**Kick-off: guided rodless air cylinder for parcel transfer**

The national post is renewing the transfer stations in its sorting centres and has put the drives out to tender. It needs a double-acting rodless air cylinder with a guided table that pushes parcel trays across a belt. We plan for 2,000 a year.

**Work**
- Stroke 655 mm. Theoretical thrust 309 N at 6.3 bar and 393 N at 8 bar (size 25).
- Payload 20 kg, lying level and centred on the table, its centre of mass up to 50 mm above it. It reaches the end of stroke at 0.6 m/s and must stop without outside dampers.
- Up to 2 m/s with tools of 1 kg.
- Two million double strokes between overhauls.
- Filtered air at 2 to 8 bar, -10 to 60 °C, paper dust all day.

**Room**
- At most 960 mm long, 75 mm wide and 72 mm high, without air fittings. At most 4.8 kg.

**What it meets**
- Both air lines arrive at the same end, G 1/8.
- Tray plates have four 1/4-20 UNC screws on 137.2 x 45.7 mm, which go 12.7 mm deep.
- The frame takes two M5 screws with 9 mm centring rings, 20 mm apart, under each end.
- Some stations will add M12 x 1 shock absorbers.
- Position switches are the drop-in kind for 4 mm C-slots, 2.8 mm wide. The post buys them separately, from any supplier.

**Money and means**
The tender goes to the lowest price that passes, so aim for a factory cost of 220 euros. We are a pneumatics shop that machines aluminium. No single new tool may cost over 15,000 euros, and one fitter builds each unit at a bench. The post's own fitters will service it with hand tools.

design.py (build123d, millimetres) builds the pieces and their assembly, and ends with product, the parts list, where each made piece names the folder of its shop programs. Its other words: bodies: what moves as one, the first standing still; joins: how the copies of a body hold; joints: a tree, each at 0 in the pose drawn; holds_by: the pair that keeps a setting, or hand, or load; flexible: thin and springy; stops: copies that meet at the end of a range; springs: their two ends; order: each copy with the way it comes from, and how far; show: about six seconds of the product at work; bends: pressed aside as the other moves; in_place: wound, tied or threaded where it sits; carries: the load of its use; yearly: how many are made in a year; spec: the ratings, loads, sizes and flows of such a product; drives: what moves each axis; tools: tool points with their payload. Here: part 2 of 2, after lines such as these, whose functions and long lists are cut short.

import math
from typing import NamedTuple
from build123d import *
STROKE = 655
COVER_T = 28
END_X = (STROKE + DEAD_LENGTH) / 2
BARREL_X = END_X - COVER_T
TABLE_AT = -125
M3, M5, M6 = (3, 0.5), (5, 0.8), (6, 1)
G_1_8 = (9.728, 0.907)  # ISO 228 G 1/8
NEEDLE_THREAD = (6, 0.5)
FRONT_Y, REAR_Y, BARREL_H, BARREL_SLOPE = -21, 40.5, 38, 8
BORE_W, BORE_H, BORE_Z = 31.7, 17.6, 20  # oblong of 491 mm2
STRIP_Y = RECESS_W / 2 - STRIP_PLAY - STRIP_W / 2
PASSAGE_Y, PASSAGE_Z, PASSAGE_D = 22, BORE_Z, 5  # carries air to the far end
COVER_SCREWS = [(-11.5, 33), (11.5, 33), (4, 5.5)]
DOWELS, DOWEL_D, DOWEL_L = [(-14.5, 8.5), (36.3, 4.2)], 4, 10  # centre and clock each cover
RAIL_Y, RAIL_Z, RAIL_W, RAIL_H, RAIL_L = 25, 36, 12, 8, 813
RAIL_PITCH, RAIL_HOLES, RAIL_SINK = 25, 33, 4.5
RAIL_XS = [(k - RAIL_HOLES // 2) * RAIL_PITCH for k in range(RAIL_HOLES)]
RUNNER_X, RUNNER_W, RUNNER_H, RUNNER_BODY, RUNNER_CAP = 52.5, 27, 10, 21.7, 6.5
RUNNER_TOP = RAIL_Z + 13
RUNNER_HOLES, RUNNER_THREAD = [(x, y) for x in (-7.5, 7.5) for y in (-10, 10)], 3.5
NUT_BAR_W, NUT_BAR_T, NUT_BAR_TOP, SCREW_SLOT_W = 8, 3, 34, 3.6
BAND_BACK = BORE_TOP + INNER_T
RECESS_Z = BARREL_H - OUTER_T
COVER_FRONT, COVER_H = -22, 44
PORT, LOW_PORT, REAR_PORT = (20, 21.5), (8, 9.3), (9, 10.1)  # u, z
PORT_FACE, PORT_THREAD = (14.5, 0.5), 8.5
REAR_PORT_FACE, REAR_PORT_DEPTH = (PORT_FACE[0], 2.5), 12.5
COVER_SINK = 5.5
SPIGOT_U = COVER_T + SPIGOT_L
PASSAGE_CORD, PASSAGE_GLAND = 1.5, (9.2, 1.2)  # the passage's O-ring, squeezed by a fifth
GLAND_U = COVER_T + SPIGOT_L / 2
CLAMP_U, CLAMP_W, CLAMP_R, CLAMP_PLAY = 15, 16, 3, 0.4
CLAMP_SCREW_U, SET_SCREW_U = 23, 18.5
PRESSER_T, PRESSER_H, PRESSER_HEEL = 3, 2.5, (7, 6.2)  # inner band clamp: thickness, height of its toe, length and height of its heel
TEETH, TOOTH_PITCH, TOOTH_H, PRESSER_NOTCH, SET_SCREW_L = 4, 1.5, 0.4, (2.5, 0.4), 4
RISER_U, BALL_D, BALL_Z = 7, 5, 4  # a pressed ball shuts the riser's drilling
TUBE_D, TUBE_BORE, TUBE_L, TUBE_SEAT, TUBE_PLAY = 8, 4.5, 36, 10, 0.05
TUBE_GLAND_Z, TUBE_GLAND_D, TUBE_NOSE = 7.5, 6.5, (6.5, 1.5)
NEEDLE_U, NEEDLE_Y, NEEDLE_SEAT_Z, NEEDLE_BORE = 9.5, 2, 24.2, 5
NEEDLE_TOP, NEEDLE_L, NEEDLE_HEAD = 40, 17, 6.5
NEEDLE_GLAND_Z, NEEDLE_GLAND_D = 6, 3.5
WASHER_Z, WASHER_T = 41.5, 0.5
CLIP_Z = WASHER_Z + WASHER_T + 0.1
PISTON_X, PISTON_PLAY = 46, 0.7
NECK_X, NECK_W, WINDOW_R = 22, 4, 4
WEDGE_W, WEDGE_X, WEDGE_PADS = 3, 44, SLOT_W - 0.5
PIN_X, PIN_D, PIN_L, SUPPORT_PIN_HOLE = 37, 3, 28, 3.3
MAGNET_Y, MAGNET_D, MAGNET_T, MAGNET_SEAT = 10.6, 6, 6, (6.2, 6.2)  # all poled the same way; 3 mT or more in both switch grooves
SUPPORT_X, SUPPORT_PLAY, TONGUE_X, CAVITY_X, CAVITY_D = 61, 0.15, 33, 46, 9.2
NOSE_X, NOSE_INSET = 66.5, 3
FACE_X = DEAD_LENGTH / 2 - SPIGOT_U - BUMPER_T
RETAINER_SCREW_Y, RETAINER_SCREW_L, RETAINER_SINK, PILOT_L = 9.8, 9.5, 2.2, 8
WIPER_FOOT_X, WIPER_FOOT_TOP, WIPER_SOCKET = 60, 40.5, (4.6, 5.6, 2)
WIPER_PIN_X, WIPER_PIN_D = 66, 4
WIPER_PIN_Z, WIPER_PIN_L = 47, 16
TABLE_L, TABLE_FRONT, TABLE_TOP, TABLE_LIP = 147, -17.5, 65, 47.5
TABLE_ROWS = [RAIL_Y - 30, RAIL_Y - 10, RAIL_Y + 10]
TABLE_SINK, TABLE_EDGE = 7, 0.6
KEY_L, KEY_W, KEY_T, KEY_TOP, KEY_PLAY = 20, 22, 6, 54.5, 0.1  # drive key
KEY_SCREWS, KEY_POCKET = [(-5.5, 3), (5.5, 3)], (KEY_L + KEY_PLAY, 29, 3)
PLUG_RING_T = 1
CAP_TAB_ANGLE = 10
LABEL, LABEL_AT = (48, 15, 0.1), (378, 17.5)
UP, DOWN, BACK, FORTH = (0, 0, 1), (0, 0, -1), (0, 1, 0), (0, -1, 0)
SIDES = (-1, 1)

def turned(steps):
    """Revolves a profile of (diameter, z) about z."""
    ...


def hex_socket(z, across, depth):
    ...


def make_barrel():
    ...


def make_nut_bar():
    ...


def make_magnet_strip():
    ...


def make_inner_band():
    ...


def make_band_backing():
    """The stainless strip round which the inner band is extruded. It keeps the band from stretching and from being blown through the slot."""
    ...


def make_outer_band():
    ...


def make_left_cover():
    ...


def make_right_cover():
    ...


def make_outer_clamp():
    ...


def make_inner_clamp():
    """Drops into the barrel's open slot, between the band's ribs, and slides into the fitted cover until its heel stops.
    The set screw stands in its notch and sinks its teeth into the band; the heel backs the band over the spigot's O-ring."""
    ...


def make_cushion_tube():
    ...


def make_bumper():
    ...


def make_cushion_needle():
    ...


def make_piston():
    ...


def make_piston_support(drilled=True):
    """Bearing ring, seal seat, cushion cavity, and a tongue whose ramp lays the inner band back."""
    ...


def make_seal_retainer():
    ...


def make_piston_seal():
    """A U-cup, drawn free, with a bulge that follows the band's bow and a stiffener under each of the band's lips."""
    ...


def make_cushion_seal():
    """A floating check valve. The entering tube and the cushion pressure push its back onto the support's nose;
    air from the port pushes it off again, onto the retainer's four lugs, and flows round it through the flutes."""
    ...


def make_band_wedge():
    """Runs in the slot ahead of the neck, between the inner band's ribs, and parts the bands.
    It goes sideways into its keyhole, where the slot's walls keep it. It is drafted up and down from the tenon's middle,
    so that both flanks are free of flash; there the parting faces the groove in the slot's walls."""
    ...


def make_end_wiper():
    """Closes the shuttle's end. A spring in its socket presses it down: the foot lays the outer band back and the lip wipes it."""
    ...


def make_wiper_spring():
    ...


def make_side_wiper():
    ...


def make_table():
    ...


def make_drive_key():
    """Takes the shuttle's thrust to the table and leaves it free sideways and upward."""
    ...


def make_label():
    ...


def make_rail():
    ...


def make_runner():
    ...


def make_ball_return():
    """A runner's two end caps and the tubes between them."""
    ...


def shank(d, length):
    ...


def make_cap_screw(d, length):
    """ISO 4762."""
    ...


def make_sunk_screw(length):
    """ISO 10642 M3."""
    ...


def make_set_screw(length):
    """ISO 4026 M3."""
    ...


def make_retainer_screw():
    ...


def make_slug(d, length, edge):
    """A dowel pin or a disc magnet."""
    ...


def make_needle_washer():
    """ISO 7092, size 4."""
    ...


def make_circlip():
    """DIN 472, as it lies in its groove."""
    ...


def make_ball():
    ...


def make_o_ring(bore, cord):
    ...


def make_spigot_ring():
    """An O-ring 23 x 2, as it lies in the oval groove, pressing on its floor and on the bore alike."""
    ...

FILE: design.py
def make_screw_plug():
    """DIN 908 G 1/8."""
    with BuildPart() as plug:
        turned(shank(G_1_8[0], 8) + [(G_1_8[0], 0), (14, 0), (14, 2.5), (13, 3), (0, 3)])
        hex_socket(3, 5, 5)
    return plug.part


def make_plug_ring():
    """DIN 7603 A 10 x 13.5."""
    with BuildPart() as ring:
        turned([(10, 0), (13.5, 0), (13.5, PLUG_RING_T), (10, PLUG_RING_T)])
    return ring.part


def make_port_cap():
    """A push-in protective plug with a pull tab."""
    with BuildPart() as cap:
        turned([(0, 0), (7.6, 0), (7.6, -6), (9, -6), (G_1_8[0] + 0.06, -4.5), (G_1_8[0] + 0.06, 0), (17, 0), (17, 2), (16, 2.5), (0, 2.5)])
        with BuildSketch(Plane.XY.offset(0.5)):
            with Locations((11.5, 0)):
                SlotCenterToCenter(9, 11)
            with Locations((16, 0)):
                Circle(3, mode=Mode.SUBTRACT)
        extrude(amount=1)
    return cap.part


# ================================================================ assembly
if __name__ == "__main__":
    ALONG_X, TO_FRONT, TO_REAR, HALF_TURN = Rot(0, 90, 0), Rot(90, 0, 0), Rot(-90, 0, 0), Rot(0, 0, 180)
    CARRIAGE = Location((TABLE_AT, 0, 0))
    PISTON_ENDS = [CARRIAGE * HALF_TURN, CARRIAGE]
    COVER_ENDS = [Location((-END_X, 0, 0)), Location((END_X, 0, 0)) * HALF_TURN]
    NEEDLES = [Location((s * (END_X - NEEDLE_U), NEEDLE_Y, 0)) for s in SIDES]
    RUNNERS = [CARRIAGE * Location((s * RUNNER_X, RAIL_Y, RAIL_Z)) for s in SIDES]
    PLUGS = [Location((END_X - PORT[0], COVER_FRONT + PORT_FACE[1], PORT[1])) * TO_FRONT,
             *[Location((s * (END_X - REAR_PORT[0]), REAR_Y - REAR_PORT_FACE[1], REAR_PORT[1])) * TO_REAR for s in SIDES]]

    strip, runner, ball_return = make_magnet_strip(), make_runner(), make_ball_return()
    rail_screw, table_screw, cover_screw = make_cap_screw(3, 10), make_cap_screw(3, 12), make_cap_screw(5, 35)
    clamp_screw, key_screw, band_screw = make_sunk_screw(10), make_sunk_screw(12), make_set_screw(SET_SCREW_L)
    outer_clamp, inner_clamp = make_outer_clamp(), make_inner_clamp()
    tube, bumper, needle, washer, circlip = make_cushion_tube(), make_bumper(), make_cushion_needle(), make_needle_washer(), make_circlip()
    spigot_ring, passage_ring, tube_ring, needle_ring = make_spigot_ring(), make_o_ring(6, PASSAGE_CORD), make_o_ring(TUBE_GLAND_D, 1), make_o_ring(NEEDLE_GLAND_D, 1)
    plug, plug_ring, port_cap = make_screw_plug(), make_plug_ring(), make_port_cap()
    support, retainer, piston_seal, cushion_seal = make_piston_support(), make_seal_retainer(), make_piston_seal(), make_cushion_seal()
    pin, magnet, retainer_screw = make_slug(PIN_D, PIN_L, 0.3), make_slug(MAGNET_D, MAGNET_T, 0.2), make_retainer_screw()
    end_wiper, side_wiper, wiper_pin = make_end_wiper(), make_side_wiper(), make_slug(WIPER_PIN_D, WIPER_PIN_L, 0.4)
    wedge, spring, dowel = make_band_wedge(), make_wiper_spring(), make_slug(DOWEL_D, DOWEL_L, 0.4)

    assembly = Compound(children=[
        Location() * make_barrel(),  # Barrel-1
        Location((0, RAIL_Y, NUT_BAR_TOP)) * make_nut_bar(),  # Nut bar-1
        *[Location((0, s * STRIP_Y, RECESS_Z)) * strip for s in SIDES],  # Magnet strip
        Location((0, RAIL_Y, RAIL_Z)) * make_rail(),  # Rail-1
        *[Location((x, RAIL_Y, RAIL_Z + RAIL_H - RAIL_SINK)) * rail_screw for x in RAIL_XS],  # Rail screw
        Location() * make_inner_band(),  # Inner band-1
        Location() * make_band_backing(),  # Band backing-1
        Location((0, 0, RECESS_Z)) * make_outer_band(),  # Outer band-1
        Location((-END_X, 0, 0)) * make_left_cover(),  # Left cover-1
        Location((END_X, 0, 0)) * make_right_cover(),  # Right cover-1
        *[Location((s * (END_X - COVER_SINK), y, z), (0, s * 90, 0)) * cover_screw for s in SIDES for y, z in COVER_SCREWS],  # Cover screw
        *[Location((s * BARREL_X - DOWEL_L / 2, y, z)) * ALONG_X * dowel for s in SIDES for y, z in DOWELS],  # Cover dowel
        *[end * Location((GLAND_U, 0, 0)) * spigot_ring for end in COVER_ENDS],  # Spigot O-ring
        *[Location((s * (BARREL_X + PASSAGE_GLAND[1] / 2), PASSAGE_Y, PASSAGE_Z)) * ALONG_X * passage_ring for s in SIDES],  # Passage O-ring
        *[end * Location((SPIGOT_U - TUBE_SEAT, 0, BORE_Z)) * ALONG_X * tube for end in COVER_ENDS],  # Cushion tube
        *[end * Location((SPIGOT_U - TUBE_SEAT + TUBE_GLAND_Z, 0, BORE_Z)) * ALONG_X * tube_ring for end in COVER_ENDS],  # Tube O-ring
        *[end * Location((SPIGOT_U, 0, 0)) * bumper for end in COVER_ENDS],  # Bumper
        *[place * Location((0, 0, NEEDLE_TOP - NEEDLE_L)) * needle for place in NEEDLES],  # Cushion needle
        *[place * Location((0, 0, NEEDLE_TOP - NEEDLE_L + NEEDLE_GLAND_Z)) * needle_ring for place in NEEDLES],  # Needle O-ring
        *[place * Location((0, 0, WASHER_Z)) * washer for place in NEEDLES],  # Needle washer
        *[place * Location((0, 0, CLIP_Z)) * circlip for place in NEEDLES],  # Circlip
        Location((RISER_U - END_X, PASSAGE_Y, BALL_Z)) * make_ball(),  # Sealing ball-1
        *[end * Location((0, PRESSER_T / 2, BAND_BACK)) * TO_FRONT * inner_clamp for end in COVER_ENDS],  # Inner clamp
        *[end * Location((SET_SCREW_U, 0, BAND_BACK + PRESSER_H - PRESSER_NOTCH[1] + SET_SCREW_L)) * band_screw for end in COVER_ENDS],  # Band set screw
        *[end * Location((0, 0, BARREL_H)) * outer_clamp for end in COVER_ENDS],  # Outer clamp
        *[end * Location((CLAMP_SCREW_U, 0, COVER_H)) * clamp_screw for end in COVER_ENDS],  # Clamp screw
        *[place * plug_ring for place in PLUGS],  # Plug ring
        *[place * Location((0, 0, PLUG_RING_T)) * plug for place in PLUGS],  # Screw plug
        *[Location((u - END_X, COVER_FRONT, z)) * TO_FRONT * Rot(0, 0, -CAP_TAB_ANGLE) * port_cap for u, z in (PORT, LOW_PORT)],  # Port cap
        Location((LABEL_AT[0], FRONT_Y, LABEL_AT[1])) * TO_FRONT * make_label(),  # Label-1
        CARRIAGE * make_piston(),  # Piston-1
        *[end * wedge for end in PISTON_ENDS],  # Band wedge
        *[end * Location((PISTON_X - MAGNET_SEAT[1], s * MAGNET_Y, BORE_Z)) * ALONG_X * magnet for end in PISTON_ENDS for s in SIDES],  # Magnet
        *[end * support for end in PISTON_ENDS],  # Piston support
        *[end * Location((PIN_X, PIN_L / 2, BORE_Z)) * TO_FRONT * pin for end in PISTON_ENDS],  # Support pin
        *[end * Location((SUPPORT_X, 0, 0)) * piston_seal for end in PISTON_ENDS],  # Piston seal
        *[end * Location((NOSE_X, 0, BORE_Z)) * ALONG_X * cushion_seal for end in PISTON_ENDS],  # Cushion seal
        *[end * retainer for end in PISTON_ENDS],  # Seal retainer
        *[end * Location((FACE_X - RETAINER_SINK, s * RETAINER_SCREW_Y, BORE_Z)) * ALONG_X * retainer_screw for end in PISTON_ENDS for s in SIDES],  # Retainer screw
        *[end * side_wiper for end in PISTON_ENDS],  # Side wiper
        *[end * end_wiper for end in PISTON_ENDS],  # End wiper
        *[end * Location((WIPER_PIN_X, 0, WIPER_FOOT_TOP)) * spring for end in PISTON_ENDS],  # Wiper spring
        *[place * runner for place in RUNNERS],  # Runner
        *[place * ball_return for place in RUNNERS],  # Ball return
        CARRIAGE * make_table(),  # Table-1
        CARRIAGE * Location((0, 0, KEY_TOP - KEY_T)) * make_drive_key(),  # Drive key-1
        *[CARRIAGE * Location((x, y, KEY_TOP - KEY_T), (180, 0, 0)) * key_screw for x, y in KEY_SCREWS],  # Key screw
        *[place * Location((x, y, TABLE_TOP - TABLE_SINK - RAIL_Z)) * table_screw for place in RUNNERS for x, y in RUNNER_HOLES],  # Table screw
        *[end * Location((WIPER_PIN_X, 0, WIPER_PIN_Z)) * wiper_pin for end in PISTON_ENDS],  # Wiper pin
    ])


# ================================================================ product
def copies(name, count=2, first=1):
    return [f"{name}-{k}" for k in range(first, first + count)]


def made(folder, material, finish, **more):
    return {"folder": folder, "material": material, "finish": finish, **more}


def put(names, way, travel):
    return {"put": [names] if isinstance(names, str) else names, "from": way, "travel": travel}


def piston_end_steps(k, way):
    return [{"put": [f"Band wedge-{k}"], "path": [[0, (NECK_W + WEDGE_W) / 2 + 0.1, 0], [10 * way[0], 0, 0], [0, 0, 35]]},
            put(copies("Magnet", 2, 2 * k - 1), way, 30), put(f"Piston support-{k}", way, 40), put(f"Support pin-{k}", FORTH, 35), put(f"Piston seal-{k}", way, 20),
            {"group": f"retainer {k}", "steps": [{"put": [f"Seal retainer-{k}"]}, put(f"Cushion seal-{k}", (-way[0], 0, 0), 10)]},
            put(f"@retainer {k}", way, 20), put(copies("Retainer screw", 2, 2 * k - 1), way, 15)]


def cover_steps(k, name, inward):
    inside, outside = (inward, 0, 0), (-inward, 0, 0)
    return [{"group": f"tube {k}", "steps": [{"put": [f"Cushion tube-{k}"]}, put(f"Tube O-ring-{k}", outside, 10)]},
            {"group": f"needle {k}", "steps": [{"put": [f"Cushion needle-{k}"]}, put(f"Needle O-ring-{k}", DOWN, 12)]},
            {"group": f"cover {k}", "steps": [
                {"put": [name]}, *([put("Sealing ball-1", DOWN, 12)] if inward > 0 else []), put(copies("Cover dowel", 2, 2 * k - 1), inside, 15),
                put(f"@tube {k}", inside, 20), put(f"Bumper-{k}", inside, 35), put(f"Spigot O-ring-{k}", inside, 40), put(f"Passage O-ring-{k}", inside, 10),
                put(f"@needle {k}", UP, 45), put(f"Needle washer-{k}", UP, 30), put(f"Circlip-{k}", UP, 30)]},
            put(f"@cover {k}", outside, 50), put(copies("Cover screw", 3, 3 * k - 2), outside, 45)]


def band_clamp_steps(k, inward):
    return [{"put": [f"Inner clamp-{k}"], "path": [[inward * (COVER_T - CLAMP_U + 1), 0, 0], [0, 0, 40]]}, put(f"Band set screw-{k}", UP, 35)]


EXTRUDED, ACETAL, BAND_STEEL, SPRING_STEEL = "aluminium 6063-T6", "acetal (POM)", "stainless spring steel 301", "stainless steel 304"
MAGNETIC_STEEL = "stainless steel 420"  # martensitic, so that the magnet strips hold the outer band down; bought as hardened and tempered spring strip, 1.4021 at 48 HRC
PISTON_ALLOY = "aluminium 6061-T6"  # the thin neck takes the thrust and every cushioned stop, both ways
SILVER = "#e6eaea anodised aluminium"
GUIDE = "miniature ball rail guide MGN12, 813 long, with two MGN12C runners"
ENDS = [(1, "Left cover-1", "left cushion", -1), (2, "Right cover-1", "right cushion", 1)]
TRAVEL = [-STROKE / 2 - TABLE_AT, STROKE / 2 - TABLE_AT]
NEEDLE_SHUT, NEEDLE_OPEN = -0.8, WASHER_Z - NEEDLE_TOP  # down to its seat, up to the washer under the circlip
NEEDLE_TURNS = [360 * lift / NEEDLE_THREAD[1] for lift in (NEEDLE_SHUT, NEEDLE_OPEN)]

# Supply: air at 2 to 8 bar from an outside 5/2 valve; there are no electrics.
# Left chamber: upper left front port and gallery, or left rear port and link; then the cushion tube.
# Right chamber: lower left front port, cross hole, riser, barrel passage and gallery, or right front port and gallery, or right rear port and link; then the cushion tube.
# In the last 20 of the stroke the air leaves by the bleed and the needle instead of the tube.
product = {
    "name": "Rodless air cylinder with ball rail guide, 25 bore, 655 stroke",
    "yearly": 2000,
    "pieces": {
        "Barrel": made("barrel", EXTRUDED, SILVER),
        "Left cover": made("left_cover", EXTRUDED, SILVER),
        "Right cover": made("right_cover", EXTRUDED, SILVER),
        "Table": made("table", EXTRUDED, SILVER),
        "Piston": made("piston", PISTON_ALLOY, SILVER),
        "Nut bar": made("nut_bar", "mild steel S235", "zinc steel"),
        "Drive key": made("drive_key", "steel C45", "zinc steel"),
        "Outer clamp": made("outer_clamp", "mild steel S235", "zinc steel"),
        "Inner clamp": made("inner_clamp", "mild steel S235", "zinc steel"),
        "Inner band": made("inner_band", "TPU", "#d9a441 plastic"),
        "Band backing": made("band_backing", BAND_STEEL, "stainless steel", flexible=True),
        "Outer band": made("outer_band", MAGNETIC_STEEL, "stainless steel", flexible=True),
        "Cushion tube": made("cushion_tube", ACETAL, "white plastic"),
        "Bumper": made("bumper", "TPU", "#d9a441 plastic"),
        "Cushion needle": made("cushion_needle", "brass C360", "brass", threads=[
            {"male": True, "d": NEEDLE_THREAD[0], "pitch": NEEDLE_THREAD[1], "from": [0, 0, NEEDLE_L - NEEDLE_HEAD], "to": [0, 0, NEEDLE_L]}]),
        "Piston support": made("piston_support", ACETAL, "white plastic"),  # a low-friction grade with PTFE
        "Seal retainer": made("seal_retainer", ACETAL, "white plastic"),
        "Piston seal": made("piston_seal", "TPU", "#2f6fb5 plastic"),
        "Cushion seal": made("cushion_seal", "TPU", "#2f6fb5 plastic"),
        "Band wedge": made("band_wedge", ACETAL, "white plastic"),
        "End wiper": made("end_wiper", ACETAL, "black plastic"),
        "Wiper spring": made("wiper_spring", SPRING_STEEL, "stainless steel"),
        "Side wiper": made("side_wiper", "TPU", "black plastic"),
        "Label": made("label", "PET", "#dcdfd2 plastic"),
        "Rail": {"bought": GUIDE, "material": "hardened steel", "finish": "steel", "grams": 528},
        "Runner": {"bought": GUIDE, "material": "hardened steel", "finish": "steel", "grams": 31, "threads": [
            {"male": False, "d": M3[0], "pitch": M3[1], "from": [x, y, RUNNER_TOP - RAIL_Z], "to": [x, y, RUNNER_TOP - RAIL_Z - RUNNER_THREAD]} for x, y in RUNNER_HOLES]},
        "Ball return": {"bought": GUIDE, "material": ACETAL, "finish": "black plastic", "grams": 3},
        "Magnet strip": {"bought": "self-adhesive bonded ferrite magnet strip 3 x 1.5, cut to length", "material": "bonded ferrite", "finish": "dark grey plastic", "grams": 13},
        "Magnet": {"bought": "MAGNET 6x6"},
        "Rail screw": {"bought": "ISO4762 M3x10", "finish": "blackened steel"},
        "Table screw": {"bought": "ISO4762 M3x12", "finish": "zinc steel"},
        "Cover screw": {"bought": "ISO4762 M5x35", "finish": "zinc steel"},
        "Clamp screw": {"bought": "ISO10642 M3x10", "finish": "zinc steel"},
        "Key screw": {"bought": "ISO10642 M3x12"},
        "Band set screw": {"bought": "ISO4026 M3x4"},
        "Wiper pin": {"bought": "ISO2338 4x16"},
        "Cover dowel": {"bought": "ISO2338 4x10"},
        "Retainer screw": {"bought": "TAPPING 2.2x9.5"},
        "Support pin": {"bought": "ISO2338 3x28"},
        "Needle washer": {"bought": "small washer ISO 7092, 4.3 x 8 x 0.5", "material": "stainless steel", "finish": "stainless steel", "grams": 0.14},
        "Circlip": {"bought": "internal circlip DIN 472 8 x 0.8", "material": "stainless spring steel", "finish": "stainless steel", "grams": 0.14, "flexible": True},
        "Sealing ball": {"bought": "BALL 5"},
        "Spigot O-ring": {"bought": "O-ring 23 x 2 NBR 70", "material": "rubber NBR", "finish": "black rubber", "grams": 0.3},
        "Passage O-ring": {"bought": "ORING 6x1.5", "material": "rubber NBR"},
        "Tube O-ring": {"bought": "ORING 6.5x1", "material": "rubber NBR"},
        "Needle O-ring": {"bought": "ORING 3.5x1", "material": "rubber NBR"},
        "Screw plug": {"bought": "screw plug DIN 908 G1/8", "material": "steel", "finish": "zinc steel", "grams": 7, "threads": [
            {"male": True, "d": G_1_8[0], "pitch": G_1_8[1], "from": [0, 0, 0], "to": [0, 0, -8]}]},
        "Plug ring": {"bought": "sealing washer DIN 7603 A 10 x 13.5", "material": "aluminium", "finish": "aluminium", "grams": 0.2},
        "Port cap": {"bought": "protective push-in plug with pull tab for G1/8", "material": "LDPE", "finish": "#45b884 plastic", "grams": 0.8},
    },
    "bodies": {
        "frame": ["Barrel-1"],
        "carriage": ["Piston-1", "Table-1", "Drive key-1", *copies("Band wedge"), *copies("Wiper spring"), *copies("Magnet", 4), *copies("Piston support"), *copies("Support pin"),
                     *copies("Piston seal"), *copies("Cushion seal"), *copies("Seal retainer"), *copies("Retainer screw", 4), *copies("Side wiper"),
                     *copies("End wiper"), *copies("Runner"), *copies("Ball return"), *copies("Key screw"), *copies("Table screw", 8), *copies("Wiper pin")],
        **{f"{name} needle": [f"Cushion needle-{k}", f"Needle O-ring-{k}"] for k, _, name, _ in ENDS},
    },
    # the rail, table, key, cover and band screws also get medium threadlocker
    "joins": [
        ["Sealing ball-1", "Left cover-1", "press"], ["Label-1", "Barrel-1", "glue"],
        ["Band backing-1", "Inner band-1", "glue"],  # the steel's coat of bonding agent sets as the polyurethane is extruded round it
        *[[cap, "Left cover-1", "press"] for cap in copies("Port cap")],  # the thread's crests bite into the soft shank
        *[join for k, end, _, _ in ENDS for join in (
            [f"Support pin-{k}", "Piston-1", "press"], [f"Wiper pin-{k}", "Table-1", "press"], *[[dowel, end, "press"] for dowel in copies("Cover dowel", 2, 2 * k - 1)],
            [f"Cushion tube-{k}", end, "snap"], [f"Bumper-{k}", f"Cushion tube-{k}", "snap"], [f"Circlip-{k}", end, "snap"],
            [f"Magnet strip-{k}", "Barrel-1", "glue"], ["Outer band-1", f"Magnet strip-{k}", "magnet"])],
    ],
    "joints": [
        {"name": "stroke", "type": "slide", "on": "frame", "moves": "carriage", "at": [TABLE_AT, RAIL_Y, RAIL_Z + RAIL_H / 2], "axis": [1, 0, 0], "range": TRAVEL},
        *[{"name": name, "type": "screw", "on": "frame", "moves": f"{name} needle", "at": [s * (END_X - NEEDLE_U), NEEDLE_Y, NEEDLE_TOP], "axis": UP,
           "pitch": NEEDLE_THREAD[1], "range": NEEDLE_TURNS, "holds_by": [f"Needle O-ring-{k}", end]} for k, end, name, s in ENDS],
    ],
    "stops": [stop for k, end, name, _ in ENDS for stop in (
        {"joint": "stroke", "at": TRAVEL[k - 1], "between": [f"Seal retainer-{k}", f"Bumper-{k}"]},
        {"joint": name, "at": NEEDLE_TURNS[0], "between": [f"Cushion needle-{k}", end]},
        {"joint": name, "at": NEEDLE_TURNS[1], "between": [f"Cushion needle-{k}", f"Needle washer-{k}"]})],
    "springs": [{"copy": f"Wiper spring-{k}", "from": ["carriage", [TABLE_AT + s * WIPER_PIN_X, 0, WIPER_FOOT_TOP]],
                 "to": ["carriage", [TABLE_AT + s * WIPER_PIN_X, 0, WIPER_PIN_Z]]} for k, _, _, s in ENDS],  # wipers and piston float a few tenths under the table
    # The wedges push both bands clear of the piston's neck, the outer one up and the inner one down; the supports' ramps and the end wipers lay them back.
    "bends": [*[[band, part] for band in ("Inner band-1", "Band backing-1") for part in ("Piston-1", *copies("Band wedge"), *copies("Piston support"))],
              *[["Outer band-1", part] for part in ("Piston-1", *copies("Band wedge"), *copies("End wiper"))]],
    "drives": [{"joint": "stroke", "by": ["Barrel-1", "Piston-1"], "rated": 309, "peak": 393, "speed": 2000}],  # 491 mm2 at 6.3 and 8 bar, before friction
    "tools": [{"on": "Table-1", "at": [TABLE_AT, TABLE_ROWS[1], TABLE_TOP], "payload_kg": 20}],  # lying level, from 0.6 m/s into the cushions
    "carries": [{"on": ["Table-1"], "newtons": 200}],
    "order": [
        {"put": ["Barrel-1"]},
        put("Nut bar-1", (1, 0, 0), 2 * END_X),
        put(copies("Magnet strip"), UP, 10),
        put("Rail-1", UP, 20),
        put(copies("Rail screw", RAIL_HOLES), UP, 20),
        put(["Runner-2", "Ball return-2"], (-1, 0, 0), END_X),
        put(["Runner-1", "Ball return-1"], (-1, 0, 0), END_X),
        {"group": "inner band", "steps": [{"put": ["Band backing-1"]}, {"put": ["Inner band-1"], "in_place": "poured"}]},  # in the extruder; it comes to the bench as one strip
        {"group": "piston", "steps": [{"put": ["Piston-1"]}, *piston_end_steps(1, (-1, 0, 0)), *piston_end_steps(2, (1, 0, 0)), {"put": ["@inner band"], "in_place": "threaded"}]},
        put("@piston", (-1, 0, 0), 2 * END_X),  # the band's barbs slide along their grooves
        put(copies("Side wiper"), (-1, 0, 0), END_X),
        *cover_steps(1, "Left cover-1", 1),
        *cover_steps(2, "Right cover-1", -1),
        *band_clamp_steps(1, 1), *band_clamp_steps(2, -1),  # after one stroke by hand, which takes the slack out of the band
        put("Outer band-1", UP, 40),
        put(copies("Outer clamp"), UP, 30),
        put(copies("Clamp screw"), UP, 30),
        put(copies("End wiper"), UP, 25),
        put(copies("Wiper spring"), UP, 25),
        {"group": "table", "steps": [{"put": ["Table-1"]}, put(copies("Wiper pin"), UP, 30), put("Drive key-1", DOWN, 15), put(copies("Key screw"), DOWN, 20)]},
        put("@table", UP, 30),
        put(copies("Table screw", 8), UP, 25),
        put("Plug ring-1", FORTH, 10), put("Screw plug-1", FORTH, 15),
        put(copies("Plug ring", 2, 2), BACK, 10), put(copies("Screw plug", 2, 2), BACK, 15),
        put("Port cap-1", FORTH, 15), put("Port cap-2", FORTH, 15),
        put("Label-1", FORTH, 10),
    ],
    "show": [{"move": {"stroke": TRAVEL[1]}, "seconds": 1.4}, {"move": {"stroke": TRAVEL[0]}, "seconds": 1.7},
             {"move": {"stroke": TRAVEL[1]}, "seconds": 1.7}, {"move": {"stroke": 0}, "seconds": 1.4}],
    "spec": {
        "size": [2 * END_X, None, TABLE_TOP], "grams": 4330,
        "mates": [["Left cover-1", "G1/8"], ["Right cover-1", "G1/8"], ["Left cover-1", "M12x1"], ["Right cover-1", "M12x1"], ["Table-1", "1/4-20"], ["Table-1", "M5"], ["Table-1", "M6"]],
        "work": [{"drive": "stroke", "by": "fluid", "out": "stroke", "travel": STROKE, "newtons": 309, "rated": 393}],  # at 8 bar
        "loads": [{"in": "Barrel-1", "bar": 8}, {"joint": "stroke", "on": "Piston-1", "newtons": 393}],
        "flows": [{"of": "air", "bar": 8, "in": [u - END_X, COVER_FRONT + 8, z], "out": [TABLE_AT + s * (FACE_X + 30), 0, BORE_Z], "bore": 3.5}
                  for (u, z), s in ((PORT, -1), (LOW_PORT, 1))],
    },
}
